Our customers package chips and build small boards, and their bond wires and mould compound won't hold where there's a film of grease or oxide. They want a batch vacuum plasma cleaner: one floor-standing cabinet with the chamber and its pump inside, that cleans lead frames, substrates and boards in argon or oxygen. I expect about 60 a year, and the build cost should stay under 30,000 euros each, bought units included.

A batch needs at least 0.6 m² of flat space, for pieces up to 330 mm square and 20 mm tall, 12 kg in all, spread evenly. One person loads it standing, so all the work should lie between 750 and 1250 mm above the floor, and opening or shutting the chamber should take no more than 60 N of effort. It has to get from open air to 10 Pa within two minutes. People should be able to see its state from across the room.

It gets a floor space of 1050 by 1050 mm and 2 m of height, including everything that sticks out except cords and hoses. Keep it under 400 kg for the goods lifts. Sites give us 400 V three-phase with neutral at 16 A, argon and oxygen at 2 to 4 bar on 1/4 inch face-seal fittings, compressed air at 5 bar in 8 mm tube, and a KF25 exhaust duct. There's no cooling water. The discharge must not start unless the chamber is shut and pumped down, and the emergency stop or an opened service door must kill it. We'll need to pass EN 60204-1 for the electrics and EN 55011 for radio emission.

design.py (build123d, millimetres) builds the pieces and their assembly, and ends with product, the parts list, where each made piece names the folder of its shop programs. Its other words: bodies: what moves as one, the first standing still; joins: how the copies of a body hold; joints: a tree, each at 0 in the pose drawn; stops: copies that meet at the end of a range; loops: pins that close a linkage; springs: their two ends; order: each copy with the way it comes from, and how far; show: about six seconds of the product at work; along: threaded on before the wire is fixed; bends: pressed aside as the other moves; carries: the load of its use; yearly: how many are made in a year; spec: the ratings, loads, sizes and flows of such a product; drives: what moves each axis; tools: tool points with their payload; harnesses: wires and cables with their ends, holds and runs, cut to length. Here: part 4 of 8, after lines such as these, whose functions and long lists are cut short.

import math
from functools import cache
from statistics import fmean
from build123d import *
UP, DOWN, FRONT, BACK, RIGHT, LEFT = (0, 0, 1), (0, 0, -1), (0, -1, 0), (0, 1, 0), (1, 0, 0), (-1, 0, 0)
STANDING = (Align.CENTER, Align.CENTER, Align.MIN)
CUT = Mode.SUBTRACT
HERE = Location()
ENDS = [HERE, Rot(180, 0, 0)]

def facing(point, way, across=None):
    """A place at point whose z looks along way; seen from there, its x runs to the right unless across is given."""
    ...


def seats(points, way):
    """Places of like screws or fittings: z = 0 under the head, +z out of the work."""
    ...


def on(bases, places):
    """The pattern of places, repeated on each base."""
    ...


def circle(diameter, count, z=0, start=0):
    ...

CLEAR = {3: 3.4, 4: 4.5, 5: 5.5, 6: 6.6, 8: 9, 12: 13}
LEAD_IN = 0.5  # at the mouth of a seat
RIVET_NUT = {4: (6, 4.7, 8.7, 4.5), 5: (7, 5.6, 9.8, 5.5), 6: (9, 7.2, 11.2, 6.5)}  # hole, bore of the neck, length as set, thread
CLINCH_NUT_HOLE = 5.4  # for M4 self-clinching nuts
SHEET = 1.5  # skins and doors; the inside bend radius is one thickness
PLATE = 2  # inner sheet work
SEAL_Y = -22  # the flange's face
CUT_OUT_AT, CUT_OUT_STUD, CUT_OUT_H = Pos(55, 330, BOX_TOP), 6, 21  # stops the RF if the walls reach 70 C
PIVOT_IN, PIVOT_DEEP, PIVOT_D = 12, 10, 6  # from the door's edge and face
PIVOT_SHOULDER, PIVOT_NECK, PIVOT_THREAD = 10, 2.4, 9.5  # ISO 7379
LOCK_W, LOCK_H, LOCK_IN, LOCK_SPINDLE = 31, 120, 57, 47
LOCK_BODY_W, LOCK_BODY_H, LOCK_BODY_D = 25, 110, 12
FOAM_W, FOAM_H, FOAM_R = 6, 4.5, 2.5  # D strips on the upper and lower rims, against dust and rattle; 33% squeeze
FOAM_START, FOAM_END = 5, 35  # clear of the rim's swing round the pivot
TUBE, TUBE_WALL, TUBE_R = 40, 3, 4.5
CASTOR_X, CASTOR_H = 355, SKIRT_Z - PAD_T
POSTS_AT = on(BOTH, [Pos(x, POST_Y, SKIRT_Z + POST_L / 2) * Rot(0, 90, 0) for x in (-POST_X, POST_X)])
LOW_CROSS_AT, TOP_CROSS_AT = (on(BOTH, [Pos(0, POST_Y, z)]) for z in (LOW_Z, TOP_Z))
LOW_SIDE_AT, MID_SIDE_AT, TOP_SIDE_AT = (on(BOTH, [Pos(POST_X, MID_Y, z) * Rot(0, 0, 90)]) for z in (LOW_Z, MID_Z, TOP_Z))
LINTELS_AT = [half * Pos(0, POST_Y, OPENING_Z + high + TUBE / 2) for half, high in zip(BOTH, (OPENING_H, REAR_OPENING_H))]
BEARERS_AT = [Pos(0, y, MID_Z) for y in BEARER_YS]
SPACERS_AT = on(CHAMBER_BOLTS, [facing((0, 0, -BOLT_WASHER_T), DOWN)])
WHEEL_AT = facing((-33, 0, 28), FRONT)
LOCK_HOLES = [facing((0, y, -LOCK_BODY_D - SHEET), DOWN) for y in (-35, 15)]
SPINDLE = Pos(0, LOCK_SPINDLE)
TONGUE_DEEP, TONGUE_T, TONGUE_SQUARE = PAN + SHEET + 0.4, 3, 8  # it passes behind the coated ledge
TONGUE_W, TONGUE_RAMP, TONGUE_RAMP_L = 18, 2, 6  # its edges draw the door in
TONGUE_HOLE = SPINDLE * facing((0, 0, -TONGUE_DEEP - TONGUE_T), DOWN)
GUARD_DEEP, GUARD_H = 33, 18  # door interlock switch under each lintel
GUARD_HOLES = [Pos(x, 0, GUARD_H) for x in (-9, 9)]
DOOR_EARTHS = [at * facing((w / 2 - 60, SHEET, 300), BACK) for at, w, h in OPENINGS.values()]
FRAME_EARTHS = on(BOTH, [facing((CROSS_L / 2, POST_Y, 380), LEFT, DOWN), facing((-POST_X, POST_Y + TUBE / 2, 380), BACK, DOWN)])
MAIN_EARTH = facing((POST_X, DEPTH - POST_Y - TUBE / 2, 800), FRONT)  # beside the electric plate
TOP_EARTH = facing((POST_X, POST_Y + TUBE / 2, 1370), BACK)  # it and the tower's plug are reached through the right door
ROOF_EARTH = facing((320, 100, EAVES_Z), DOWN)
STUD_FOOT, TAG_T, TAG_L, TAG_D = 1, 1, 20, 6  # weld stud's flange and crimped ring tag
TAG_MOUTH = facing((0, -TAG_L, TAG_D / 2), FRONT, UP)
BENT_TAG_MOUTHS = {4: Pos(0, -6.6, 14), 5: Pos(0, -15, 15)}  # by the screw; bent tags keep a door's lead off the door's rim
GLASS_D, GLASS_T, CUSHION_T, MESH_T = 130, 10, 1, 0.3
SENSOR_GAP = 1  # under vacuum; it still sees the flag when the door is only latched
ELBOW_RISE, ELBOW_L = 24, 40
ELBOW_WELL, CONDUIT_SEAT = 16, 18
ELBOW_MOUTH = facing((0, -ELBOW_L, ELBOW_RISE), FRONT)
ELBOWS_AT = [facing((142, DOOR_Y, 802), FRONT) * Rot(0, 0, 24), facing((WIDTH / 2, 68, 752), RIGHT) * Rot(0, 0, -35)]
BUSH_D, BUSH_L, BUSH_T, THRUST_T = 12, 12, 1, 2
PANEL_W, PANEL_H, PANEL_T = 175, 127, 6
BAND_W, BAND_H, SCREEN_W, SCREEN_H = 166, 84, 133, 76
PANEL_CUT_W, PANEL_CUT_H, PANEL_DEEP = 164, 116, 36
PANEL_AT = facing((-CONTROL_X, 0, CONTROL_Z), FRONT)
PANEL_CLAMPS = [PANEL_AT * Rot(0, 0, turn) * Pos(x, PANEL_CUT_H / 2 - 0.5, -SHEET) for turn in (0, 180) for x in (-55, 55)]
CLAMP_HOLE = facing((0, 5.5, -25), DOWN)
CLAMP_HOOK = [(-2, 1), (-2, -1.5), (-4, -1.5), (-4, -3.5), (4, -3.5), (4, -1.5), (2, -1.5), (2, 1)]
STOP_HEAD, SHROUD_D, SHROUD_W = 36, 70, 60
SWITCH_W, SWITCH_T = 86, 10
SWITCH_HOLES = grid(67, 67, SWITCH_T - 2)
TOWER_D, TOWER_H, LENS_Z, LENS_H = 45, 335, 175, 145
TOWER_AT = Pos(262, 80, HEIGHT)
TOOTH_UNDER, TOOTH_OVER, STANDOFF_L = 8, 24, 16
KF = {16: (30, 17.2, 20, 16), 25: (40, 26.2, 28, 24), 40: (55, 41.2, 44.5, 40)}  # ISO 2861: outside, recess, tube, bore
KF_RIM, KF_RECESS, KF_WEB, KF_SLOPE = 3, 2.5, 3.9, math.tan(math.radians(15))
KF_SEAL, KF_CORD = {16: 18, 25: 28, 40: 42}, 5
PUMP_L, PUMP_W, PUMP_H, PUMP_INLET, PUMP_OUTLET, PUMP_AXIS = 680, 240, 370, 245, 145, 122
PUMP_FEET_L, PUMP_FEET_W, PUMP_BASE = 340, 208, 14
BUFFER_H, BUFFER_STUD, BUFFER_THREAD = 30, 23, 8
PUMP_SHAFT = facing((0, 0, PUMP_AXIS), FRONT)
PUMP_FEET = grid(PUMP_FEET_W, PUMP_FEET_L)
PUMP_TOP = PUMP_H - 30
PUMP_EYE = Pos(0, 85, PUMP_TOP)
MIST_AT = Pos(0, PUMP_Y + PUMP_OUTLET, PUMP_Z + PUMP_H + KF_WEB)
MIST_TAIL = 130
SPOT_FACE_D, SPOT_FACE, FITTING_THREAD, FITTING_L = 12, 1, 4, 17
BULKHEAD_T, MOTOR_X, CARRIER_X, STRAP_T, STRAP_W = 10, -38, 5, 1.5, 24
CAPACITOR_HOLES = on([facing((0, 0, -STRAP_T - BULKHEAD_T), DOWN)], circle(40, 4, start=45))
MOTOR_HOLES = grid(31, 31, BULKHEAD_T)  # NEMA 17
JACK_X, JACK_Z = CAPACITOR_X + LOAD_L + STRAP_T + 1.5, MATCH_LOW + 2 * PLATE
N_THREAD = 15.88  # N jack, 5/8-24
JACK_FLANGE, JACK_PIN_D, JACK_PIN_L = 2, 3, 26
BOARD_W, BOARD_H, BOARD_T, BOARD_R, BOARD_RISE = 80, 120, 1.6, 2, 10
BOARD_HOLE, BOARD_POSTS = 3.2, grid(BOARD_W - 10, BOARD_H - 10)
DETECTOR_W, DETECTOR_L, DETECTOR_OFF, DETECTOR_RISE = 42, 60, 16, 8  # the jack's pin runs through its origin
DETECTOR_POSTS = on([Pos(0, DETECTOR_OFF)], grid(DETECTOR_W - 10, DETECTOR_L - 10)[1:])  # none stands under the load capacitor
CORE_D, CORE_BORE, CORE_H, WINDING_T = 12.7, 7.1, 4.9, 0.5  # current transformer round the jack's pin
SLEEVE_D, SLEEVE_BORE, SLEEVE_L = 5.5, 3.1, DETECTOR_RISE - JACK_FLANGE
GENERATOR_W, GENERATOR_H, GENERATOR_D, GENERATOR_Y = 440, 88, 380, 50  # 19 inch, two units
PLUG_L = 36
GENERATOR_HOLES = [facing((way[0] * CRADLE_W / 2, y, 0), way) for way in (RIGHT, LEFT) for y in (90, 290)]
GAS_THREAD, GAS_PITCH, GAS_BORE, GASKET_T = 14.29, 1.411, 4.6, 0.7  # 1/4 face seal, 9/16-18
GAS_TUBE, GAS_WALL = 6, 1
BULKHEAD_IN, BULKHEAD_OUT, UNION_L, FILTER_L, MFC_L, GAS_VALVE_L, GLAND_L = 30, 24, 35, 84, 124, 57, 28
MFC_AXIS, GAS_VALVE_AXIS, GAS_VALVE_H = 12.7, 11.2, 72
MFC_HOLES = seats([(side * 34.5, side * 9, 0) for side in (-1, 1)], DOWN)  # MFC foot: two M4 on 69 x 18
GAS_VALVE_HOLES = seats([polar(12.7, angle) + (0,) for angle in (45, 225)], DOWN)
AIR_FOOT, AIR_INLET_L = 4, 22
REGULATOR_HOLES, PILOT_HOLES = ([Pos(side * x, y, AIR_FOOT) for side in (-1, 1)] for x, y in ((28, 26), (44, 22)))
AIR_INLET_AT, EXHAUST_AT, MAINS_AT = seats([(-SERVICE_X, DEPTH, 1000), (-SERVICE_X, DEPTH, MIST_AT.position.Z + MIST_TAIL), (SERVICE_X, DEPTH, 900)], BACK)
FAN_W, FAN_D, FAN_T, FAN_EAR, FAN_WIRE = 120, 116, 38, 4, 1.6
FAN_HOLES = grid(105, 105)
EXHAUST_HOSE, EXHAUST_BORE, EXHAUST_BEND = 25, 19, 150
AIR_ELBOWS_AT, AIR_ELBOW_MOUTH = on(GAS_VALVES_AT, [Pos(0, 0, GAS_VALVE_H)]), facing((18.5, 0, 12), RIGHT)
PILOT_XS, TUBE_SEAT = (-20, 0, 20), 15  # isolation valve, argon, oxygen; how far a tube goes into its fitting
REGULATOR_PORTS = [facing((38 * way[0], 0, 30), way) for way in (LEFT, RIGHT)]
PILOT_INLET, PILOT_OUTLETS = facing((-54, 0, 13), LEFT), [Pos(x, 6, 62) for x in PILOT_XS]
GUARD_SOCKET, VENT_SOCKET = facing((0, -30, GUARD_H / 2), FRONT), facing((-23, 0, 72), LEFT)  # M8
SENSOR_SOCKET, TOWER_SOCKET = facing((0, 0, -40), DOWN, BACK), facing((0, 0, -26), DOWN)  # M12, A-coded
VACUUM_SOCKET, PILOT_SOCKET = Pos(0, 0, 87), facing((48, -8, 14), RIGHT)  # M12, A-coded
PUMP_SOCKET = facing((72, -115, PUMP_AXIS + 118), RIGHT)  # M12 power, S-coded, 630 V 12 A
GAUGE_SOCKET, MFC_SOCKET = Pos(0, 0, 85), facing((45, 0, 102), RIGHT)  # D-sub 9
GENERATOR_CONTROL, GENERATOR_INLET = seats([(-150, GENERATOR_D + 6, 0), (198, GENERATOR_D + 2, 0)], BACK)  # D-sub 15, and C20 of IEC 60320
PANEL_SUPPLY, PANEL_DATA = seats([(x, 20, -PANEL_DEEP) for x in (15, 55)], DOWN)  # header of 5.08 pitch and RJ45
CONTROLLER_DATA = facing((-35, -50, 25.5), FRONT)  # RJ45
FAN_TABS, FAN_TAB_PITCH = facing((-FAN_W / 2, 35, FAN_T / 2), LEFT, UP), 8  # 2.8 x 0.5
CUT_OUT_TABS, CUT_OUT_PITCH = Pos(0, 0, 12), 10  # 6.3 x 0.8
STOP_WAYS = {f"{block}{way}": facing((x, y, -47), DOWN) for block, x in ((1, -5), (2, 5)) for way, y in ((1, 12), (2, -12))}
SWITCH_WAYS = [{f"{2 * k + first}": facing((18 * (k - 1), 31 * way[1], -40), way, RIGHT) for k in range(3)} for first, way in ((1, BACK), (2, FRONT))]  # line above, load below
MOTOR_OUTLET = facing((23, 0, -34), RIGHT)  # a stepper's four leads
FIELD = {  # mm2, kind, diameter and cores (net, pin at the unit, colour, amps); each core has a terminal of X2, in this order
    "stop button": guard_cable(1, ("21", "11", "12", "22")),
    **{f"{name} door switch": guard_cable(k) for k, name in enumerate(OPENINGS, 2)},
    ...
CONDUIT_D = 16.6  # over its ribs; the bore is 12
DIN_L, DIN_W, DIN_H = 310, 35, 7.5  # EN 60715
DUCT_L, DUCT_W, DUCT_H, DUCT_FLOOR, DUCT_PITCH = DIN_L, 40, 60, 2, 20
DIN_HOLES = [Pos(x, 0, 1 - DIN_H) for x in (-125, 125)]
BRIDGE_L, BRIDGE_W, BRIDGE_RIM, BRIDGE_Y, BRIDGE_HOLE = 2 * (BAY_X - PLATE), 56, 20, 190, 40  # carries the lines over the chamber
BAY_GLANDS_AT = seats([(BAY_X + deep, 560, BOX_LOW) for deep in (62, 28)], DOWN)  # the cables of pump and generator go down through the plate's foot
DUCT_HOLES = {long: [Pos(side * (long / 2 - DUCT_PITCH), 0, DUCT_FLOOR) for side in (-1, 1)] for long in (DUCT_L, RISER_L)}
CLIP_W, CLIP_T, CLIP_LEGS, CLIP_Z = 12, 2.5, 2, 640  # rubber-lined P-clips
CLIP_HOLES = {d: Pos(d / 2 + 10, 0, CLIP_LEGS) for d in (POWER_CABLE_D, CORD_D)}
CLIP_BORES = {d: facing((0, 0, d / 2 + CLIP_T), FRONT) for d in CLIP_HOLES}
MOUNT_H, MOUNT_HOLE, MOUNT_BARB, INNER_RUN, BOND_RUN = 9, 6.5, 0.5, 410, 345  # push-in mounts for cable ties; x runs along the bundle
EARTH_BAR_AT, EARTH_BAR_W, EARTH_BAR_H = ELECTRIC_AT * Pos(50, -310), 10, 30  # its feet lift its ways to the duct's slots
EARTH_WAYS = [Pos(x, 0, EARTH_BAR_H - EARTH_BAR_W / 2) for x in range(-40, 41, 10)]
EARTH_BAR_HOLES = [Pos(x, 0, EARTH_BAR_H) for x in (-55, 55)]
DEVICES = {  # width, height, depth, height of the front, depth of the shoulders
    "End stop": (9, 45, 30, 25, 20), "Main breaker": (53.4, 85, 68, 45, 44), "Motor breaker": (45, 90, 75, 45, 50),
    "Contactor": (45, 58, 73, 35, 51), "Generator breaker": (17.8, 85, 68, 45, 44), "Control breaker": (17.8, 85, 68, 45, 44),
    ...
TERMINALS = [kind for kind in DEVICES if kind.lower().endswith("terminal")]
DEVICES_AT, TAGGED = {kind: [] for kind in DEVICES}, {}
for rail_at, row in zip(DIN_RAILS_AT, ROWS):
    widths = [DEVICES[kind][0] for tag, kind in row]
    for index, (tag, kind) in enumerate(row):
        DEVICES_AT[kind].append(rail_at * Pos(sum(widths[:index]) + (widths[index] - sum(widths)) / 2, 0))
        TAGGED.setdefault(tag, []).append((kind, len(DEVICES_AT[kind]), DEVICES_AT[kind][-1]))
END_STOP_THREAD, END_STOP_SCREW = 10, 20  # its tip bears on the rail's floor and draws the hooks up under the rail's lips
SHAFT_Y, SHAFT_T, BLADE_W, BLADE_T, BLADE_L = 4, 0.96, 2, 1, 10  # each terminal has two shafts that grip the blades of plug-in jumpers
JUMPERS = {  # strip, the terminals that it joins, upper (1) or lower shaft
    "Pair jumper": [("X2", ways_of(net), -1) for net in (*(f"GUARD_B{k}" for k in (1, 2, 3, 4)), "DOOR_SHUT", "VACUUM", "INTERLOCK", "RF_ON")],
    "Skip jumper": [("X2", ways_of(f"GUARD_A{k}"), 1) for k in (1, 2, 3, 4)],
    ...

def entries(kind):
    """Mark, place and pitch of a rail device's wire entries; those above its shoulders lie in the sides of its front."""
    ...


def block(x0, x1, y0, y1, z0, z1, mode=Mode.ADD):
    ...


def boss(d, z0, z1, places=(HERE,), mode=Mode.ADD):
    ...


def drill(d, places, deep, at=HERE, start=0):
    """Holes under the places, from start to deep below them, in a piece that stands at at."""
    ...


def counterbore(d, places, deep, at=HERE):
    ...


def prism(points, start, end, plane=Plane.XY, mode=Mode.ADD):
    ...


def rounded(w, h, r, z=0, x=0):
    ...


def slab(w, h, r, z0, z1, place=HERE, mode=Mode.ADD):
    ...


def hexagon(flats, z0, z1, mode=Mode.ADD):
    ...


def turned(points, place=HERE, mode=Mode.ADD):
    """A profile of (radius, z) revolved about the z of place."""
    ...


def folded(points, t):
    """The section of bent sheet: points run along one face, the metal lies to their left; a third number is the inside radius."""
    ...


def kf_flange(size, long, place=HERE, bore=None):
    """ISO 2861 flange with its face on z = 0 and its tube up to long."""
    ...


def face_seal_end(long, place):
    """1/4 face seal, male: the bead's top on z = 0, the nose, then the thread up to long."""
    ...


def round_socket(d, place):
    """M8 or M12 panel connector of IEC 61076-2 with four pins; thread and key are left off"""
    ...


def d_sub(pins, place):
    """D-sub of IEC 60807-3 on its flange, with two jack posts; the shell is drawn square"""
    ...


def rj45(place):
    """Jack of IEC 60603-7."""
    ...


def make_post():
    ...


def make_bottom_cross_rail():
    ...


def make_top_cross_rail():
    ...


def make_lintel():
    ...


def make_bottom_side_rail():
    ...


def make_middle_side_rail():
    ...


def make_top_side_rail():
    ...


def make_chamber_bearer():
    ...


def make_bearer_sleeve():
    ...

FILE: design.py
def make_detector_board():  # gives the ratio and the phase of voltage and current at the jack
    with BuildPart() as board:
        slab(DETECTOR_W, DETECTOR_L, BOARD_R, 0, BOARD_T, Pos(0, DETECTOR_OFF))
        boss(BOARD_HOLE, 0, BOARD_T, [HERE, *DETECTOR_POSTS], CUT)
    return board.part


def make_pickup_winding():  # its turns are drawn as one shell
    with BuildPart() as winding:
        with BuildSketch(Plane.XZ):
            with Locations(((CORE_D + CORE_BORE) / 4, CORE_H / 2)):
                RectangleRounded((CORE_D - CORE_BORE) / 2 + 2 * WINDING_T, CORE_H + 2 * WINDING_T, WINDING_T)
                Rectangle((CORE_D - CORE_BORE) / 2, CORE_H, mode=CUT)
        revolve(axis=Axis.Z)
        block(-1, 1, CORE_D / 2 - 2, CORE_D, CORE_H - 1, CORE_H + WINDING_T, CUT)  # the core shows between the two leads
    return winding.part


def make_pickup_sleeve():  # centres the winding and insulates it from the pin
    return washer(SLEEVE_BORE, SLEEVE_D, SLEEVE_L)


# ---------------------------------------------------------------- fasteners
@cache
def cap_screw(d, length):  # ISO 4762
    head, key = {3: (5.5, 2.5), 4: (7, 3), 5: (8.5, 4), 6: (10, 5), 8: (13, 6)}[d]
    with BuildPart() as screw:
        turned([(0, -length), (d / 2, -length), (d / 2, 0), (head / 2, 0), (head / 2, 0.9 * d), (head / 2 - 0.1 * d, d), (0, d)])
        hexagon(key, 0.45 * d, d, CUT)
    return screw.part


@cache
def button_screw(d, length):  # ISO 7380
    head, high, key = {4: (7.6, 2.2, 2.5), 5: (9.5, 2.75, 3), 6: (10.5, 3.3, 4)}[d]
    with BuildPart() as screw:
        turned([(0, -length), (d / 2, -length), (d / 2, 0), (head / 2, 0), (head / 2, 0.4 * high, 0.4 * high), (0.22 * head, high), (0, high)])
        hexagon(key, 0.4 * high, high, CUT)
    return screw.part


@cache
def sunk_screw(d, length):  # ISO 10642
    with BuildPart() as screw:
        turned([(0, -length), (d / 2, -length), (d / 2, -0.62 * d), (1.12 * d, 0), (0, 0)])
        hexagon(0.6 * d, -0.4 * d, 0, CUT)
    return screw.part


@cache
def set_screw(d, length):  # ISO 4026
    with BuildPart() as screw:
        turned([(0, -length), (0.4 * d, -length), (d / 2, 0.1 * d - length), (d / 2, 0), (0, 0)])
        hexagon(d / 2, -0.6 * d, 0, CUT)
    return screw.part


@cache
def nut(d, flats, high):
    with BuildPart() as body:
        hexagon(flats, 0, high)
        boss(d, 0, high, mode=CUT)
    return body.part


@cache
def washer(bore, outside, thick):
    with BuildPart() as ring:
        boss(outside, 0, thick)
        boss(bore, 0, thick, mode=CUT)
    return ring.part


def spring_pin(d, length):  # ISO 8750, drawn as fitted
    with BuildPart() as pin:
        boss(d, 0, length)
        chamfer(pin.edges().filter_by(GeomType.CIRCLE), 0.1 * d)
        boss(0.6 * d, 0, length, mode=CUT)
    return pin.part


def make_dome_nut():  # DIN 1587 M8
    with BuildPart() as dome:
        hexagon(13, 0, 6.4)
        turned([(0, 6.4), (6.15, 6.4), (6.15, 16, 6), (0, 16)])
        boss(8, 0, 9.6, mode=CUT)
    return dome.part


@cache
def lock_nut(d):  # ISO 7040; M4 to ISO 10511
    flats, high, top = {4: (7, 3.2, 5), 5: (8, 4.7, 6.2), 8: (13, 6.8, 9.2), 12: (18, 10.8, 14.4)}[d]
    with BuildPart() as body:
        hexagon(flats, 0, high)
        turned([(0, high), (0.47 * flats, high), (0.4 * flats, top), (0, top)])
        boss(d, 0, top, mode=CUT)
    return body.part


def o_ring(bore, cord):
    with BuildPart() as ring:
        Torus((bore + cord) / 2, cord / 2)
    return ring.part


def make_clinch_nut():  # M4, without its clinching ring and undercut
    with BuildPart() as body:
        boss(7.9, 0, 2)
        boss(CLINCH_NUT_HOLE, -0.9, 0)
        boss(4, -0.9, 2, mode=CUT)
    return body.part


def rivet_nut(d):  # as set in a frame tube
    hole, neck, long, thread = RIVET_NUT[d]
    with BuildPart() as body:
        turned([(d / 2, -long), (hole / 2, -long), (hole / 2, -LEAD_IN), (hole / 2 + LEAD_IN, 0), (d / 2, 0)])
        boss(1.3 * hole, thread - long, -TUBE_WALL)  # the folded neck
        boss(neck, thread - long, 0, mode=CUT)
    return body.part


def make_weld_stud():  # ISO 13918 PT, M5 x 12
    with BuildPart() as stud:
        boss(6.5, 0, STUD_FOOT)
        boss(5, 0, 12)
    return stud.part


def make_bond_tag():  # its lead leaves along -y
    with BuildPart() as tag:
        boss(8, 0, TAG_T)
        block(-2, 2, -10, 0, 0, TAG_T)
        boss(TAG_D - 0.1, 8 - TAG_L, 0, [TAG_MOUTH])
        drill(4.2, [TAG_MOUTH], 8)
        boss(4.3, 0, TAG_T, mode=CUT)
    return tag.part


def bent_tag(d, barrel, bore):  # its lead leaves along the screw's axis
    x, y, z = BENT_TAG_MOUTHS[d].position
    with BuildPart() as tag:
        boss(2 * d, 0, TAG_T)
        prism(folded([(0, TAG_T), (y, TAG_T), (y, z - 8)], TAG_T), -barrel / 3, barrel / 3, Plane.YZ)
        boss(barrel, -9, 0, [BENT_TAG_MOUTHS[d]])
        drill(bore, [BENT_TAG_MOUTHS[d]], 7)
        boss(d + 0.3, 0, TAG_T, mode=CUT)
    return tag.part


def cable_clip(d):  # band and lining as one piece
    with BuildPart() as clip:
        boss(d + 2 * CLIP_T, -CLIP_W / 2, CLIP_W / 2, [CLIP_BORES[d]])
        block(0, CLIP_HOLES[d].position.X + CLIP_W / 2, -CLIP_W / 2, CLIP_W / 2, 0, CLIP_LEGS)
        boss(d, -CLIP_W / 2, CLIP_W / 2, [CLIP_BORES[d]], CUT)
        drill(CLEAR[4], [CLIP_HOLES[d]], CLIP_LEGS)
    return clip.part


def tie_mount(wall):  # a saddle with a tunnel for the tie, on a slit arrowhead
    neck, barb = MOUNT_HOLE / 2 - 0.15, MOUNT_HOLE / 2 + MOUNT_BARB
    with BuildPart() as mount:
        slab(20, 14, 3, 0, 2)
        slab(14, 10, 2, 2, MOUNT_H)
        block(-2.75, 2.75, -7, 7, MOUNT_H - 4.5, MOUNT_H - 2, CUT)
        turned([(0, 0), (neck, 0), (neck, -wall), (barb, -wall), (2, -wall - 4), (0, -wall - 4)])
        block(-1.2, 1.2, -barb, barb, -wall - 4, 0, CUT)
    return mount.part


def make_hose_clip():
    worm = facing((0, EXHAUST_HOSE / 2 + 4, 0), RIGHT)
    with BuildPart() as clip:
        boss(EXHAUST_HOSE + 1.4, -4.5, 4.5)
        slab(9, 11, 3, -8, 8, worm)
        boss(7, 8, 15, [worm])
        boss(EXHAUST_HOSE, -6, 6, mode=CUT)
    return clip.part


def make_stay_stud():  # self-clinching, M5 x 12; without its head, which sinks flush into the sheet
    with BuildPart() as stud:
        boss(5, 0, 12)
    return stud.part


def make_pivot_screw():  # ISO 7379, 6 x 10
    with BuildPart() as screw:
        boss(5, -PIVOT_THREAD, -PIVOT_NECK)
        boss(3.86, -PIVOT_NECK, 0)
        boss(PIVOT_D, 0, PIVOT_SHOULDER)
        boss(10, PIVOT_SHOULDER, PIVOT_SHOULDER + 4.5)
        hexagon(3, PIVOT_SHOULDER + 2, PIVOT_SHOULDER + 4.5, CUT)
    return screw.part


def make_eye_bolt():  # DIN 580 M8
    with BuildPart() as bolt:
        boss(8, -13, 0)
        boss(20, 0, 6)
        with Locations(facing((0, 0, 18.5), FRONT)):
            Torus(14, 4)
    return bolt.part


def flanged_bush(bore, outside, flange):
    with BuildPart() as bush:
        boss(outside, BUSH_T - BUSH_L, 0)
        boss(flange, 0, BUSH_T)
        boss(bore, BUSH_T - BUSH_L, BUSH_T, mode=CUT)
    return bush.part


# ---------------------------------------------------------------- bought: castors, locks, controls
def make_castor_housing():
    rows = [(12, -46, 35, 29), (20, -56, 39, 33), (42, -57, 40, 34), (60, -46, 40, 34), (74, -29, 36, 31)]  # height, from, to, half width
    with BuildPart() as housing:
        loft([rounded(x1 - x0, 2 * half, half - 3, z, (x0 + x1) / 2) for z, x0, x1, half in rows])
        boss(58, 74, CASTOR_H)  # swivel race
        boss(12, CASTOR_H, CASTOR_H + 25)
        boss(54, -13, 13, [WHEEL_AT], CUT)
        boss(8, -13, 13, [WHEEL_AT])  # axle
        block(-23, 19, -40, -14, 36, 59, CUT)  # window for the thumb wheel
        boss(12, 12, 36, [Pos(4, 0)], CUT)
    return housing.part


def make_castor_wheel():
    with BuildPart() as wheel:
        turned([(4, -12), (25, -12, 3), (25, 12, 3), (4, 12)])
    return wheel.part


def make_castor_foot():
    with BuildPart() as foot:
        turned([(0, 0), (26, 0, 3), (26, 12), (6, 12), (6, 36), (0, 36)], Pos(4, 0))
        boss(54, -13, 13, [WHEEL_AT], CUT)
    return foot.part


def make_castor_adjuster():  # the part of the thumb wheel that lies in the window
    with BuildPart() as wheel:
        boss(62, 47, 59)
        boss(3, 47, 59, circle(63, 30), CUT)
        block(-23, 19, -40, -14, 47, 59, Mode.INTERSECT)
    return wheel.part


def make_castor_sleeve():  # the spindle's guard under the thumb wheel
    with BuildPart() as sleeve:
        boss(58, 36, 47)
        block(-23, 19, -40, -14, 36, 47, Mode.INTERSECT)
    return sleeve.part


def make_lock_housing():
    with BuildPart() as housing:
        slab(LOCK_W, LOCK_H, 2, 0, 3)
        slab(LOCK_BODY_W, LOCK_BODY_H, 1, -LOCK_BODY_D, 0)
        boss(12.1, -LOCK_BODY_D, 3, [SPINDLE], CUT)
        drill(4, LOCK_HOLES, 10)
    return housing.part


def make_lock_handle():  # it turns without springing out first
    with BuildPart() as handle:
        slab(21, 80, 4, 3.05, 9, Pos(0, 17))
        chamfer(handle.edges().group_by(Axis.Z)[-1], 1.5)
        boss(12, -TONGUE_DEEP, 4, [SPINDLE])
        slab(TONGUE_SQUARE, TONGUE_SQUARE, 1, 0.3 - TONGUE_DEEP - TONGUE_T, 0, SPINDLE)
        drill(5, [TONGUE_HOLE], 12)
    return handle.part


def make_lock_tongue():
    with BuildPart() as tongue:
        slab(LOCK_IN + 4, TONGUE_W, 6, -TONGUE_DEEP - TONGUE_T, -TONGUE_DEEP, SPINDLE * Pos(7 - LOCK_IN / 2, 0))
        for side in (-1, 1):
            edge = LOCK_SPINDLE + side * TONGUE_W / 2
            prism([(edge, -TONGUE_DEEP - TONGUE_RAMP), (edge, -TONGUE_DEEP), (edge - side * TONGUE_RAMP_L, -TONGUE_DEEP)], -LOCK_IN, -TONGUE_W, Plane.YZ, CUT)
        slab(TONGUE_SQUARE, TONGUE_SQUARE, 1, -TONGUE_DEEP - TONGUE_T, 0, SPINDLE, CUT)
    return tongue.part


def make_lock_button():
    key = Pos(0, -42)
    with BuildPart() as button:
        slab(17, 29, 3, 3, 7, Pos(0, -40))
        boss(14, 7, 8.5, [key])
        slab(1.6, 8, 0.5, 5, 8.5, key, CUT)
    return button.part


def make_lock_clamp():
    x, z = LOCK_BODY_W / 2 + 3.5, -LOCK_BODY_D - SHEET
    with BuildPart() as clamp:
        prism(folded([(-x, -SHEET), (-x, z), (x, z), (x, -SHEET)], SHEET), -25, 45, Plane.XZ)
        drill(CLEAR[4], LOCK_HOLES, SHEET)
    return clamp.part


def foam_strip(opening_w):  # drawn unsqueezed
    with BuildPart() as strip:
        Box(opening_w - FOAM_START - FOAM_END, FOAM_W, FOAM_H, align=STANDING)
        fillet(strip.edges().filter_by(Axis.X).group_by(Axis.Z)[-1], FOAM_R)
    return strip.part


def make_door_switch():
    with BuildPart() as switch:
        block(-14, 14, -22, 8, 0, GUARD_H)
        boss(6, 0, GUARD_DEEP - SHEET, seats([(0, 0, 12)], BACK))  # plunger, which the door holds 3 past its switching point; drawn fixed
        drill(CLEAR[4], GUARD_HOLES, GUARD_H)
        round_socket(8, GUARD_SOCKET)
    return switch.part


def make_touch_panel():
    with BuildPart() as housing:
        slab(PANEL_W, PANEL_H, 3, 0, PANEL_T)
        chamfer(housing.edges().group_by(Axis.Z)[-1], 1.5)
        slab(PANEL_CUT_W - 1, PANEL_CUT_H - 1, 2, -PANEL_DEEP, 0)
        slab(BAND_W, BAND_H, 1, PANEL_T - 1.5, PANEL_T, mode=CUT)
        for place in on([PANEL_AT.inverse()], PANEL_CLAMPS):  # slots for the clamps' hooks
            prism(CLAMP_HOOK, -20, -13, Plane(place), CUT)
            slab(9, 8, 0.3, -13.5, -6.5, place, CUT)
        slab(15.6, 8.6, 0.5, -8, 0, PANEL_SUPPLY, CUT)
        rj45(PANEL_DATA)
    return housing.part


def make_screen_mask():
    with BuildPart() as mask:
        slab(BAND_W, BAND_H, 1, PANEL_T - 1.5, PANEL_T)
        slab(SCREEN_W, SCREEN_H, 0.5, PANEL_T - 1.5, PANEL_T, mode=CUT)
    return mask.part


def make_screen():
    with BuildPart() as screen:
        slab(SCREEN_W, SCREEN_H, 0.5, PANEL_T - 1.5, PANEL_T - 0.3)
    return screen.part


def make_panel_clamp():
    with BuildPart() as clamp:
        block(-7, 7, 0, 10, -20, -10)
        prism(CLAMP_HOOK, -20, -14)
        drill(4, [CLAMP_HOLE], 25)
    return clamp.part


def make_stop_body():
    with BuildPart() as body:
        boss(29.5, 2, 13)
        boss(22, -13, 2)
        boss(18.2, 5, 13, mode=CUT)
    return body.part


def make_stop_head():
    with BuildPart() as head:
        turned([(0, 10), (9, 10), (9, 24), (STOP_HEAD / 2, 24, 1.5), (STOP_HEAD / 2, 39, 7), (0, 39)])
    return head.part


def make_stop_lock():
    with BuildPart() as barrel:
        boss(14, 39, 41)
        slab(2, 8, 0.5, 39.5, 41, mode=CUT)
    return barrel.part


def make_stop_contacts():
    with BuildPart() as contacts:
        slab(30, 30, 2, -19, -9)
        boss(22, -13, -9, mode=CUT)
        for x in (-5, 5):
            slab(9.7, 38, 1, -47, -19, Pos(x, 0))
        drill(3, STOP_WAYS.values(), 8)
    return contacts.part


def make_stop_shroud():
    rim = SHROUD_D / 2
    with BuildPart() as shroud:
        turned([(11.15, 0), (rim - 8, 0, 4), (rim, 36), (rim - 2.5, 36), (rim - 10, 2, 2), (11.15, 2)])
        block(-SHROUD_W / 2, SHROUD_W / 2, -rim - 1, rim + 1, 0, 36, Mode.INTERSECT)
    return shroud.part


def make_switch_plate():
    with BuildPart() as plate:
        slab(SWITCH_W, SWITCH_W, 9, 0, SWITCH_T)
        chamfer(plate.edges().group_by(Axis.Z)[-1], 1.5)
        boss(66, SWITCH_T, SWITCH_T + 3)
        boss(10.1, 0, SWITCH_T + 3, mode=CUT)
        counterbore(4, SWITCH_HOLES, SWITCH_T)
    return plate.part


def make_switch_knob():
    z = SWITCH_T + 3.05
    with BuildPart() as knob:
        turned([(0, -10), (5, -10), (5, z), (28, z), (26, z + 7, 2), (0, z + 7)])
        slab(18, 50, 8, z + 7, z + 22)
        fillet(knob.edges().group_by(Axis.Z)[-1], 2)
    return knob.part


def make_switch_body():
    with BuildPart() as body:
        slab(78, 78, 4, -14, -SHEET)
        slab(58, 62, 3, -62, -14)
        boss(10.1, -10.5, 0, mode=CUT)
        drill(4, SWITCH_HOLES, 22)
        for ways in SWITCH_WAYS:  # wire entries, and their screws at the back
            drill(6, ways.values(), 12)
            drill(6, seats([(way.position.X, 0.8 * way.position.Y, -62) for way in ways.values()], DOWN), 4)
    return body.part


def make_switch_cover():  # its pegs fill the holes over the line terminals' screws
    with BuildPart() as cover:
        block(-27, 27, 19, 30, -64, -62)
        boss(6, -62, -59, [Pos(way.position.X, 0.8 * way.position.Y) for way in SWITCH_WAYS[0].values()])
    return cover.part


def make_tower_stem():
    with BuildPart() as stem:
        turned([(6, -14), (10, -14), (10, 0), (18, 0), (18, 48, 3), (12.5, 48), (12.5, 92), (19, 125), (TOWER_D / 2, 160), (TOWER_D / 2, LENS_Z), (6, LENS_Z)])
        boss(12, -14, 0)
        round_socket(12, TOWER_SOCKET)
    return stem.part


def make_tower_lens():
    with BuildPart() as lens:
        boss(TOWER_D, LENS_Z, LENS_Z + LENS_H)
    return lens.part


def make_tower_cap():
    with BuildPart() as cap:
        turned([(0, LENS_Z + LENS_H), (TOWER_D / 2, LENS_Z + LENS_H), (TOWER_D / 2, TOWER_H, 10), (0, TOWER_H)])
    return cap.part


def make_door_sensor():
    with BuildPart() as sensor:
        boss(12, -40, 15)
        boss(10.5, 15, -SEAL_Y - SENSOR_GAP)
        round_socket(12, SENSOR_SOCKET)
    return sensor.part


def make_conduit_elbow():
    with BuildPart() as elbow:
        with BuildLine(Plane.YZ) as path:
            FilletPolyline((0, 0), (0, ELBOW_RISE), (-ELBOW_L, ELBOW_RISE), radius=12.5)
        with BuildSketch():
            Circle(12)
            Circle(7, mode=CUT)
        sweep(path=path.line)
        turned([(7, -11), (10, -11), (10, 0), (13.5, 0), (13.5, 5), (7, 5)])
        turned([(7, -22), (13, -22), (13, 0, 2), (7, 0)], ELBOW_MOUTH)
        drill(CONDUIT_D, [ELBOW_MOUTH], CONDUIT_SEAT)
    return elbow.part


def make_rf_screen():  # woven mesh drawn as a disc
    with BuildPart() as mesh:
        boss(GLASS_D, 0, MESH_T)
    return mesh.part


def cable_gland(d):  # M20, closed on its cable
    with BuildPart() as gland:
        hexagon(24, 0, 18)
        turned([(0, -10), (10, -10), (10, 0), (11.5, 0), (11.5, 27, 5), (0, 27)])
        boss(d, -10, 27, mode=CUT)
    return gland.part


def make_screen_gland():  # bonds the cable's screen to the matching box
    with BuildPart() as gland:
        for z in (0, 8):
            hexagon(14, z, z + 5)
        turned([(0, -6), (6, -6), (6, 8), (6.8, 8), (6.8, 19, 3), (0, 19)])
        boss(FIELD["match board"][2], -6, 19, mode=CUT)
    return gland.part


def make_plate_grommet():
    bore, seat, rim, lip = 16, BRIDGE_HOLE / 2, 24, 2.2
    under = -PLATE - lip
    with BuildPart() as ring:
        turned([(bore, lip, 0.4), (rim, lip, 0.8), (rim, 0, 0.8), (seat, 0), (seat, -PLATE), (rim, -PLATE, 0.8), (rim, under, 0.8), (bore, under, 0.4)])
    return ring.part


def make_fan_frame():
    with BuildPart() as frame:
        for z in (0, FAN_T - FAN_EAR):
            slab(FAN_W, FAN_W, 6, z, z + FAN_EAR)
        boss(FAN_W - 0.5, 0, FAN_T)
        boss(9, 0, FAN_T, FAN_HOLES)
        slab(18, 12, 1, -12, 0, FAN_TABS)
        for side in (-1, 1):
            slab(2.8, 0.5, 0.1, 0, 7, FAN_TABS * Pos(side * FAN_TAB_PITCH / 2, 0))
        boss(FAN_D, 0, FAN_T, mode=CUT)
        for turn in (45, 135):
            slab(FAN_D + 1, 5, 0.5, FAN_T - 3, FAN_T, Rot(0, 0, turn))
        boss(46, FAN_T - 4, FAN_T)
        boss(30, 10, FAN_T)  # stator
        boss(CLEAR[4], 0, FAN_T, FAN_HOLES, CUT)
    return frame.part


def make_fan_guard():  # square wires
    with BuildPart() as guard:
        with BuildSketch():
            for radius in range(57, 10, -7):
                Circle(radius + FAN_WIRE)
                Circle(radius, mode=CUT)
            for turn in (45, 135):
                Rectangle(FAN_W + 24, 2 * FAN_WIRE, rotation=turn)
            with Locations(*FAN_HOLES):
                Circle(4.5)
                Circle(CLEAR[4] / 2, mode=CUT)
        extrude(amount=FAN_WIRE)
    return guard.part


def make_fan_rotor():  # flat blades
    with BuildPart() as rotor:
        boss(46, 4, FAN_T - 4.1)
        with Locations(*on(circle(74, 7, 18), [Rot(35, 0, 0)])):
            Box(36, 32, 1.5)
        boss(30.1, 9.9, FAN_T, mode=CUT)
    return rotor.part

# ---------------------------------------------------------------- bought: pump and vacuum parts
def make_pump():
    top, half = PUMP_TOP, PUMP_L / 2
    with BuildPart() as pump:
        block(-88, 88, 0, half, PUMP_BASE, top)  # oil box
        fillet(pump.edges().filter_by(Axis.Y), 12)
        slab(PUMP_W, PUMP_FEET_L + 30, 10, 0, PUMP_BASE)
        boss(CLEAR[8], 0, PUMP_BASE, PUMP_FEET, CUT)
        drill(32, seats([(0, half, 150)], BACK), 3)  # sight glass
        boss(26, top, top + 10, [Pos(50, half - 30)])  # filler
        boss(22, 0, 8, seats([(0, half, 40)], BACK))  # drain plug
        boss(30, top, top + 16, [Pos(-50, half - 30)])  # gas ballast knob
        with Locations(*[(x, half / 2, z) for x in (-90, 90) for z in range(80, 301, 20)]):
            Box(8, half - 40, 4)  # cooling ribs
        drill(8, [PUMP_EYE], 16)
        for y in (PUMP_INLET, PUMP_OUTLET):
            kf_flange(40, 30, facing((0, y, PUMP_H), DOWN))
    return pump.part


def make_pump_motor():
    half = PUMP_L / 2
    with BuildPart() as motor:
        turned([(0, 0), (100, 0), (100, 14), (88, 14), (88, half - 70), (100, half - 70), (100, half, 12), (0, half)], PUMP_SHAFT)
        with Locations(*on([PUMP_SHAFT], circle(184, 24, half / 2 - 28))):
            Box(14, 3, half - 84)  # fins
        block(-55, 55, -170, -60, PUMP_AXIS + 60, PUMP_AXIS + 139)  # terminal box
        boss(24, -17, -12, [PUMP_SOCKET])
        round_socket(12, PUMP_SOCKET)
        boss(190, half - 50, half - 8, [PUMP_SHAFT], CUT)  # fan room
        boss(10, half - 8, half, on([PUMP_SHAFT], circle(70, 12) + circle(110, 18) + circle(150, 24)), CUT)
        boss(24.1, 0, half - 50, [PUMP_SHAFT], CUT)
        boss(80.6, 94, 186, [PUMP_SHAFT], CUT)  # stator bore
    return motor.part


def make_pump_rotor():
    half = PUMP_L / 2
    with BuildPart() as rotor:
        boss(24, 0.1, half - 14)
        boss(80, 100, 180)  # cage
        boss(160, half - 49.9, half - 46)
        with Locations(*circle(100, 8, half - 32)):
            Box(58, 2, 30)
    return rotor.part


def make_pump_buffer():  # its rubber and both plates as one piece
    with BuildPart() as mount:
        boss(40, 0, BUFFER_H)
        boss(8, -BUFFER_STUD, 0)
        boss(8, BUFFER_H - BUFFER_THREAD, BUFFER_H, mode=CUT)
    return mount.part


def make_mist_filter():
    with BuildPart() as can:
        kf_flange(40, 30)
        turned([(20, 28), (39, 28, 5), (39, 160, 8), (0, 160), (0, 157), (36, 157), (36, 33), (20, 33)])
        boss(EXHAUST_BORE, 37, 70, seats([(0, 0, MIST_TAIL)], LEFT))
        boss(15, 30, 70, seats([(0, 0, MIST_TAIL)], LEFT), CUT)
    return can.part


def make_exhaust_outlet():
    with BuildPart() as outlet:
        kf_flange(25, 36, facing((0, 0, 40), DOWN))
        turned([(12, 5), (20, 5), (20, 0), (15, 0), (15, -12), (9.5, -12), (9.5, -42), (7.5, -42), (7.5, -5)])
    return outlet.part


def make_exhaust_hose():  # from the mist filter's tail to the outlet's
    x, y, z = EXHAUST_AT.position - MIST_AT.position
    with BuildPart() as hose:
        with BuildLine() as path:
            FilletPolyline((-45, 0, z), (x, 0, z), (x, y - 18, z), radius=EXHAUST_BEND)
        with BuildSketch(Plane(path.line @ 0, z_dir=path.line % 0)):
            Circle(EXHAUST_HOSE / 2)
            Circle(EXHAUST_BORE / 2, mode=CUT)
        sweep(path=path.line)
    return hose.part


def make_air_fitting():
    with BuildPart() as fitting:
        boss(5, -FITTING_THREAD, 0)
        hexagon(10, 0, 10)
        boss(9.5, 10, FITTING_L)
        boss(4, 2, FITTING_L, mode=CUT)
        boss(2.5, -FITTING_THREAD, 2, mode=CUT)
    return fitting.part


def make_air_elbow():  # its body swivels as sold; here it stands still
    reach, axis = AIR_ELBOW_MOUTH.position.X, AIR_ELBOW_MOUTH.position.Z
    with BuildPart() as elbow:
        boss(5, -FITTING_THREAD, 0)
        hexagon(8, 0, 4)
        turned([(0, 4), (5.5, 4), (5.5, axis + 5.5, 2), (0, axis + 5.5)])
        boss(10, -reach, 0, [AIR_ELBOW_MOUTH])
        drill(4, [AIR_ELBOW_MOUTH], TUBE_SEAT)
        drill(2, [AIR_ELBOW_MOUTH], reach)
        boss(2.5, -FITTING_THREAD, axis + 2, mode=CUT)
    return elbow.part


def make_breather():
    with BuildPart() as breather:
        boss(5, -FITTING_THREAD, 0)
        hexagon(8, 0, 4)
        turned([(0, 4), (3.5, 4), (2.5, 13, 1), (0, 13)])
        boss(2.5, -FITTING_THREAD, 11, mode=CUT)
    return breather.part


def centering_ring(size):
    lip, bore = KF[size][1] - 0.2, KF[size][3]
    with BuildPart() as ring:
        boss(lip, -4, 4)
        boss(KF_SEAL[size], -KF_WEB / 2, KF_WEB / 2)
        boss(bore, -4, 4, mode=CUT)
    return ring.part


def kf_bolt_at(size):
    return facing((KF[size][0] / 2 + 15.5, 0, 0), FRONT)


def kf_clamp_half(size):  # the knuckles of two like halves lap, without their rivet
    rim, bore = KF[size][0] / 2, {16: 22, 25: 32, 40: 47}[size] / 2
    flank = [(r, 4.97 + KF_SLOPE * (rim - r)) for r in (bore, rim + 1)]
    knuckle = [Pos(-rim - 11.5, 0)]
    with BuildPart() as half:
        turned([(bore, 8), *flank, *[(r, -z) for r, z in flank[::-1]], (bore, -8), (rim + 7.5, -8), (rim + 7.5, 8)])
        block(rim + 3, rim + 21.5, 0, 9, -8, 8)  # lug
        block(-rim - 22, rim + 22, -rim - 8, 1, -8, 8, CUT)
        boss(12, 0, 8, knuckle)
        boss(12.2, -8, 0, knuckle, CUT)
        drill(5.4, [kf_bolt_at(size)], 9)
        block(rim + 15.5, rim + 22, 0, 9, -2.7, 2.7, CUT)  # fork for the swing bolt
    return half.part


def kf_clamp_bolt(size):
    x, at = kf_bolt_at(size).position.X, [kf_bolt_at(size)]
    with BuildPart() as bolt:
        boss(5, -9, 25, at)
        boss(10, -13, -9, at)
        boss(11, 9, 17, at)
        block(x - 1.5, x + 1.5, -23, -13, -13, 13)  # wing nut
    return bolt.part


def make_gauge():
    with BuildPart() as gauge:
        kf_flange(16, 28)
        slab(33, 33, 4, 28, 79)
        d_sub(9, GAUGE_SOCKET)
    return gauge.part


def make_vacuum_switch():
    with BuildPart() as switch:
        kf_flange(16, 28)
        boss(40, 28, 75)
        round_socket(12, VACUUM_SOCKET)
    return switch.part


def make_thermal_cut_out():
    with BuildPart() as cut_out:
        boss(4, -CUT_OUT_STUD, 0)
        hexagon(17, 0, 4)
        boss(16, 4, 12)
        for x in (-CUT_OUT_PITCH / 2, CUT_OUT_PITCH / 2):  # 6.3 tabs
            block(x - 0.4, x + 0.4, -3.15, 3.15, CUT_OUT_TABS.position.Z, CUT_OUT_H)
    return cut_out.part


def make_vent_valve():
    inlet = seats([(0, 0, 40)], BACK)
    with BuildPart() as valve:
        kf_flange(16, 28)
        slab(32, 32, 3, 28, 52)
        slab(30, 36, 5, 54, 90)  # coil
        boss(14, 52, 95)
        boss(18, 16, 55, inlet)  # sintered filter
        round_socket(8, VENT_SOCKET)
    return valve.part


# ---------------------------------------------------------------- bought: gas and air parts
def gas_ends(length, body, axis):
    """Two male face-seal ends along x, and the way between them."""
    for way in (RIGHT, LEFT):
        face_seal_end((length - body) / 2, facing((-way[0] * length / 2, 0, axis), way))
    boss(GAS_BORE, -length / 2, length / 2, seats([(0, 0, axis)], RIGHT), CUT)


def make_gas_inlet():
    with BuildPart() as fitting:
        hexagon(19.05, 0, BULKHEAD_OUT - 15.7)
        face_seal_end(15.7, facing((0, 0, BULKHEAD_OUT), DOWN))
        face_seal_end(BULKHEAD_IN, Pos(0, 0, -BULKHEAD_IN))
        boss(GAS_BORE, -BULKHEAD_IN, BULKHEAD_OUT, mode=CUT)
    return fitting.part


def make_gas_union():  # body, nuts and gaskets as one piece
    with BuildPart() as union:
        boss(12, -UNION_L / 2, UNION_L / 2)
        hexagon(19.05, UNION_L / 2 - 8.6, UNION_L / 2 + 12)
        hexagon(19.05, -UNION_L / 2 - 12, 8.6 - UNION_L / 2)
        boss(GAS_THREAD, UNION_L / 2, UNION_L, ENDS, CUT)
        boss(GAS_BORE, -UNION_L, UNION_L, mode=CUT)
    return union.part


def make_gas_gland():  # gland, nut and gasket as one piece
    with BuildPart() as gland:
        hexagon(19.05, -12, 8.6)
        boss(GAS_TUBE, 0, GASKET_T + GLAND_L)
        boss(GAS_THREAD, -12, 0, mode=CUT)
        boss(GAS_BORE, 0, GASKET_T + GLAND_L, mode=CUT)
    return gland.part


def make_gas_filter():
    with BuildPart() as can:
        turned([(GAS_BORE / 2, -23), (10.5, -23, 2), (10.5, 23, 2), (GAS_BORE / 2, 23)])
        for way in (UP, DOWN):
            face_seal_end(FILTER_L / 2 - 23, facing((0, 0, -way[2] * FILTER_L / 2), way))
    return can.part


def make_flow_controller():
    with BuildPart() as controller:
        block(-40, 40, -19, 19, 0, 29)
        slab(78, 37, 3, 29, 134)
        d_sub(9, MFC_SOCKET)  # on the outlet side, where its plug clears the door
        gas_ends(MFC_L, 80, MFC_AXIS)
        drill(4, MFC_HOLES, 7)
    return controller.part


def make_gas_valve():
    with BuildPart() as valve:
        slab(28.5, 28.5, 1, 0, 2 * GAS_VALVE_AXIS)
        turned([(0, 22), (13, 22), (13, 38), (17, 38), (17, GAS_VALVE_H, 2), (0, GAS_VALVE_H)])
        boss(5, GAS_VALVE_H - 6, GAS_VALVE_H, mode=CUT)  # air port M5
        gas_ends(GAS_VALVE_L, 28.5, GAS_VALVE_AXIS)
        drill(5, GAS_VALVE_HOLES, 7.5)
    return valve.part


def make_air_regulator():
    upright = seats([(0, 0, 30)], BACK)
    with BuildPart() as unit:
        block(-34, 34, -20, 34, 0, AIR_FOOT)  # bracket
        slab(40, 40, 3, AIR_FOOT, 50)
        boss(30, 20, 68, upright)  # knob
        boss(34, -88, -20, upright)  # bowl
        boss(38, 50, 72)  # gauge
        boss(14, -38, 38, seats([(0, 0, 30)], RIGHT))  # push-in fittings
        drill(8, REGULATOR_PORTS, TUBE_SEAT)
        drill(CLEAR[4], REGULATOR_HOLES, AIR_FOOT)
    return unit.part


def make_pilot_valves():
    with BuildPart() as island:
        block(-50, 50, -28, 28, 0, AIR_FOOT)
        block(-36, 36, -28, 28, AIR_FOOT, 22)
        for x in PILOT_XS:
            slab(18, 84, 2, 22, 49, Pos(x, -16))
            boss(10, 49, 62, [Pos(x, 6)])
        boss(14, 36, 54, seats([(0, 0, 13)], LEFT))
        drill(8, [PILOT_INLET], TUBE_SEAT)
        drill(4, PILOT_OUTLETS, TUBE_SEAT)
        round_socket(12, PILOT_SOCKET)
        drill(CLEAR[4], PILOT_HOLES, AIR_FOOT)
    return island.part


def make_air_inlet():
    with BuildPart() as fitting:
        hexagon(19, 0, 6)
        boss(16, -AIR_INLET_L, 0)
        boss(15, 6, 16)
        boss(8, -AIR_INLET_L, 16, mode=CUT)
    return fitting.part


# ---------------------------------------------------------------- bought: RF parts and electrics
def make_generator():
    half, high = GENERATOR_W / 2, GENERATOR_H / 2
    with BuildPart() as case:
        slab(GENERATOR_W, GENERATOR_H, 3, 0, GENERATOR_D, facing((0, 0, 0), BACK))
        block(-241.3, 241.3, -3, 0, -high, high)  # IEC 60297 front panel
        block(-150, 10, -3, -2, -22, 22, CUT)  # display
        boss(26, 3, 16, seats([(120, 0, 0)], FRONT))
        boss(N_THREAD, 0, 18, seats([(JACK_X, GENERATOR_D, 0)], BACK))
        drill(76, seats([(x, GENERATOR_D, 0) for x in (-half / 4, half / 4)], BACK), 2)  # fans
        drill(5, GENERATOR_HOLES, 12)
        d_sub(15, GENERATOR_CONTROL)
        slab(36, 29, 2, -2, 0, GENERATOR_INLET)
        slab(29.5, 21.5, 4, -20, 0, GENERATOR_INLET, CUT)
        for x, y, tip in ((0, 4, -1), (-6.5, -4, -4), (6.5, -4, -4)):  # the earth blade leads
            slab(5, 2, 0.3, -20, tip, GENERATOR_INLET * Pos(x, y))
    return case.part


def capacitor(d, length):
    with BuildPart() as body:
        boss(d, 0, length)
        turned([(0.45 * d, 0.4 * length), (d, 0.4 * length), (d, 0.7 * length), (0.45 * d, 0.7 * length)], mode=CUT)
        boss(6, length - 10, length, mode=CUT)
        boss(6.1, 0, 25, mode=CUT)
        drill(4, CAPACITOR_HOLES, 22)
    return body.part


def make_capacitor_shaft():
    with BuildPart() as shaft:
        boss(6, -20, 24.9)
        block(2.5, 3, -3, 3, -20, -8, CUT)
    return shaft.part


def make_stepper():
    with BuildPart() as motor:
        slab(42, 42, 5, -40, 0)
        boss(22, 0, 2)
        slab(10, 6, 1, -2, 0, MOTOR_OUTLET)
        boss(5.1, -30, 2, mode=CUT)
        drill(3, MOTOR_HOLES, BULKHEAD_T + 4.5)
    return motor.part


def make_stepper_shaft():
    with BuildPart() as shaft:
        boss(5, -29.9, 24)
        block(2, 3, -3, 3, 9, 24, CUT)
    return shaft.part


def make_rf_jack():
    with BuildPart() as jack:
        boss(21, -JACK_FLANGE, 0)
        boss(N_THREAD, 0, 24)
        boss(JACK_PIN_D, -JACK_PIN_L, 0)  # solder pin
        turned([(1.5, 15), (4.1, 15), (4.1, 24), (0, 24), (0, 20), (1.5, 20)], mode=CUT)
    return jack.part


def make_rf_plug():
    with BuildPart() as plug:
        turned([(N_THREAD / 2, 0), (10, 0), (10, 18), (7, 18), (7, PLUG_L), (0, PLUG_L), (0, 8), (N_THREAD / 2, 8)])
    return plug.part


def make_ceramic_standoff():
    with BuildPart() as standoff:
        boss(14, 0, STANDOFF_L)
        boss(5, -8, 0)
        boss(5, STANDOFF_L - 7, STANDOFF_L, mode=CUT)
    return standoff.part


def make_board_standoff():
    with BuildPart() as standoff:
        hexagon(5.5, -BOARD_RISE, 0)
        boss(3, -BOARD_RISE - 5, -BOARD_RISE)
        boss(3, -6, 0, mode=CUT)
    return standoff.part


def make_din_rail():
    half = [(DIN_W / 2, 0), (DIN_W / 2, -1), (13.5, -1), (13.5, -DIN_H)]
    inside = [(-12.5, 0), (-12.5, 1 - DIN_H), (12.5, 1 - DIN_H), (12.5, 0)]
    with BuildPart() as rail:
        prism(half + [(-y, z) for y, z in half[::-1]] + inside, -DIN_L / 2, DIN_L / 2, Plane.YZ)
        drill(CLEAR[4], DIN_HOLES, 1)
    return rail.part


def din_device(kind):
    wide, high, deep, nose, shoulder = DEVICES[kind]
    with BuildPart() as case:
        block(-wide / 2, wide / 2, -high / 2, high / 2, -5.5, shoulder)
        block(-wide / 2, wide / 2, -nose / 2, nose / 2, shoulder, deep)
        block(-wide / 2, wide / 2, -16, 16, -5.5, 0, CUT)
        block(-wide / 2, wide / 2, -DIN_W / 2, DIN_W / 2, -1, 0, CUT)
        for mark, place, pitch in entries(kind):  # each wire entry has its screw or push button in the face above it
            (x, y, z), d = place.position, min(pitch - 1.2, 6)
            drill(d, [place], 8)
            drill(min(d, 3.5), [Pos(x, y - math.copysign(4, y), shoulder if z < shoulder else deep)], 3)
        if kind == "End stop":  # clamp screw
            boss(3, 0, END_STOP_THREAD, mode=CUT)
            boss(6, END_STOP_THREAD, deep, mode=CUT)
        elif kind == "Controller":
            rj45(CONTROLLER_DATA)
        elif kind in TERMINALS:
            for y in (-SHAFT_Y, SHAFT_Y):
                block(-BLADE_W / 2, BLADE_W / 2, y - SHAFT_T / 2, y + SHAFT_T / 2, deep - BLADE_L - 1, deep, CUT)
    return case.part


def make_terminal_cover():  # over the three incoming phases; its pegs fill the holes over their screws
    wide, high, deep, nose, shoulder = DEVICES["Terminal"]
    with BuildPart() as cover:
        block(0.2 - 1.5 * wide, 1.5 * wide - 0.2, -high / 2, high / 2, shoulder, deep + 2)
        block(-2 * wide, 2 * wide, -nose / 2, nose / 2, shoulder, deep, CUT)
        boss(3.5, shoulder - 2.5, shoulder, [Pos(k * wide, side * (high / 2 - 4)) for k in (-1, 0, 1) for side in (-1, 1)])
    return cover.part


def jumper(name):
    """An insulated comb, whose blades are broken off over the terminals that it passes."""
    tag, ways, shaft = JUMPERS[name][0]
    pitch = DEVICES[TAGGED[tag][ways[0] - 1][0]][0]
    blades = [pitch * (way - ways[0]) for way in ways]
    with BuildPart() as comb:
        block(0.2 - pitch / 2, blades[-1] + pitch / 2 - 0.2, -1.5, 1.5, 0, 4)
        for x in blades:
            block(x - BLADE_W / 2, x + BLADE_W / 2, -BLADE_T / 2, BLADE_T / 2, -BLADE_L, 0)
    return comb.part


def wiring_duct(long, gates=()):
    """Its fingers are broken out at the gates, where other ducts or a thick cable meet it."""
    y, root = DUCT_W / 2, 12
    wall = [(y, 0), (y, DUCT_H - 4), (y + 0.6, DUCT_H - 3.4), (y, DUCT_H), (y - 1.5, DUCT_H), (y - 1.5, DUCT_FLOOR)]
    with BuildPart() as duct:
        prism(wall + [(-u, z) for u, z in wall[::-1]], -long / 2, long / 2, Plane.YZ)
        with Locations((0, 0, root)), GridLocations(DUCT_PITCH, 0, long // DUCT_PITCH - 1, 1):
            Box(DUCT_PITCH / 2, 2 * DUCT_W, DUCT_H, align=STANDING, mode=CUT)
        for x in gates:
            slot = DUCT_PITCH * (x // DUCT_PITCH + 0.5)
            block(slot - DUCT_PITCH, slot + DUCT_PITCH, -DUCT_W, DUCT_W, root, DUCT_H, CUT)
        drill(CLEAR[4], DUCT_HOLES[long], DUCT_FLOOR)
    return duct.part


def duct_lid(long):
    y = DUCT_W / 2
    skirt = [(y + 0.6, DUCT_H), (y + 0.6, DUCT_H - 3.4), (y, DUCT_H - 4), (y + 0.6, DUCT_H - 6), (y + 2, DUCT_H - 6), (y + 2, DUCT_H + 1.5)]
    with BuildPart() as lid:
        prism(skirt + [(-u, z) for u, z in skirt[::-1]], -long / 2, long / 2, Plane.YZ)
    return lid.part


def make_earth_bar():
    half = EARTH_BAR_W / 2
    with BuildPart() as bar:
        block(-62, 62, -half, half, EARTH_BAR_H - EARTH_BAR_W, EARTH_BAR_H)
        boss(EARTH_BAR_W - 1, -EARTH_BAR_H, 0, EARTH_BAR_HOLES)  # feet, which bond the plate
        drill(CLEAR[4], EARTH_BAR_HOLES, EARTH_BAR_H)
        drill(5, on(EARTH_WAYS, seats([(0, half, 0)], BACK)), EARTH_BAR_W)
        boss(7, half, half + 3, EARTH_WAYS)  # clamp screws
    return bar.part


def copies(piece, places, lift=0):
    return [place * Pos(0, 0, lift) * piece for place in places]


BEHIND_SKIN = facing((0, 0, -SHEET), DOWN)
LOCK_NUTS = on([ELBOWS_AT[1], TOWER_AT, MAINS_AT], [BEHIND_SKIN]) + on(BAY_GLANDS_AT, [facing((0, 0, -PLATE), DOWN)])
EARTH_STUDS = DOOR_EARTHS + FRAME_EARTHS + [MAIN_EARTH, TOP_EARTH, ROOF_EARTH]
EARTH_TAGS = on(EARTH_STUDS, [Pos(0, 0, STUD_FOOT)])

if __name__ == "__main__":
    assembly = Compound(children=[
        *copies(make_post(), POSTS_AT),  # Post
        *copies(make_bottom_cross_rail(), LOW_CROSS_AT),  # Bottom cross rail
        *copies(make_top_cross_rail(), TOP_CROSS_AT),  # Top cross rail
        *copies(make_lintel(), LINTELS_AT),  # Lintel
        *copies(make_bottom_side_rail(), LOW_SIDE_AT),  # Bottom side rail
        *copies(make_middle_side_rail(), MID_SIDE_AT),  # Middle side rail
        *copies(make_top_side_rail(), TOP_SIDE_AT),  # Top side rail
        *copies(make_chamber_bearer(), BEARERS_AT),  # Chamber bearer
        *copies(make_bearer_sleeve(), SPACERS_AT),  # Bearer sleeve
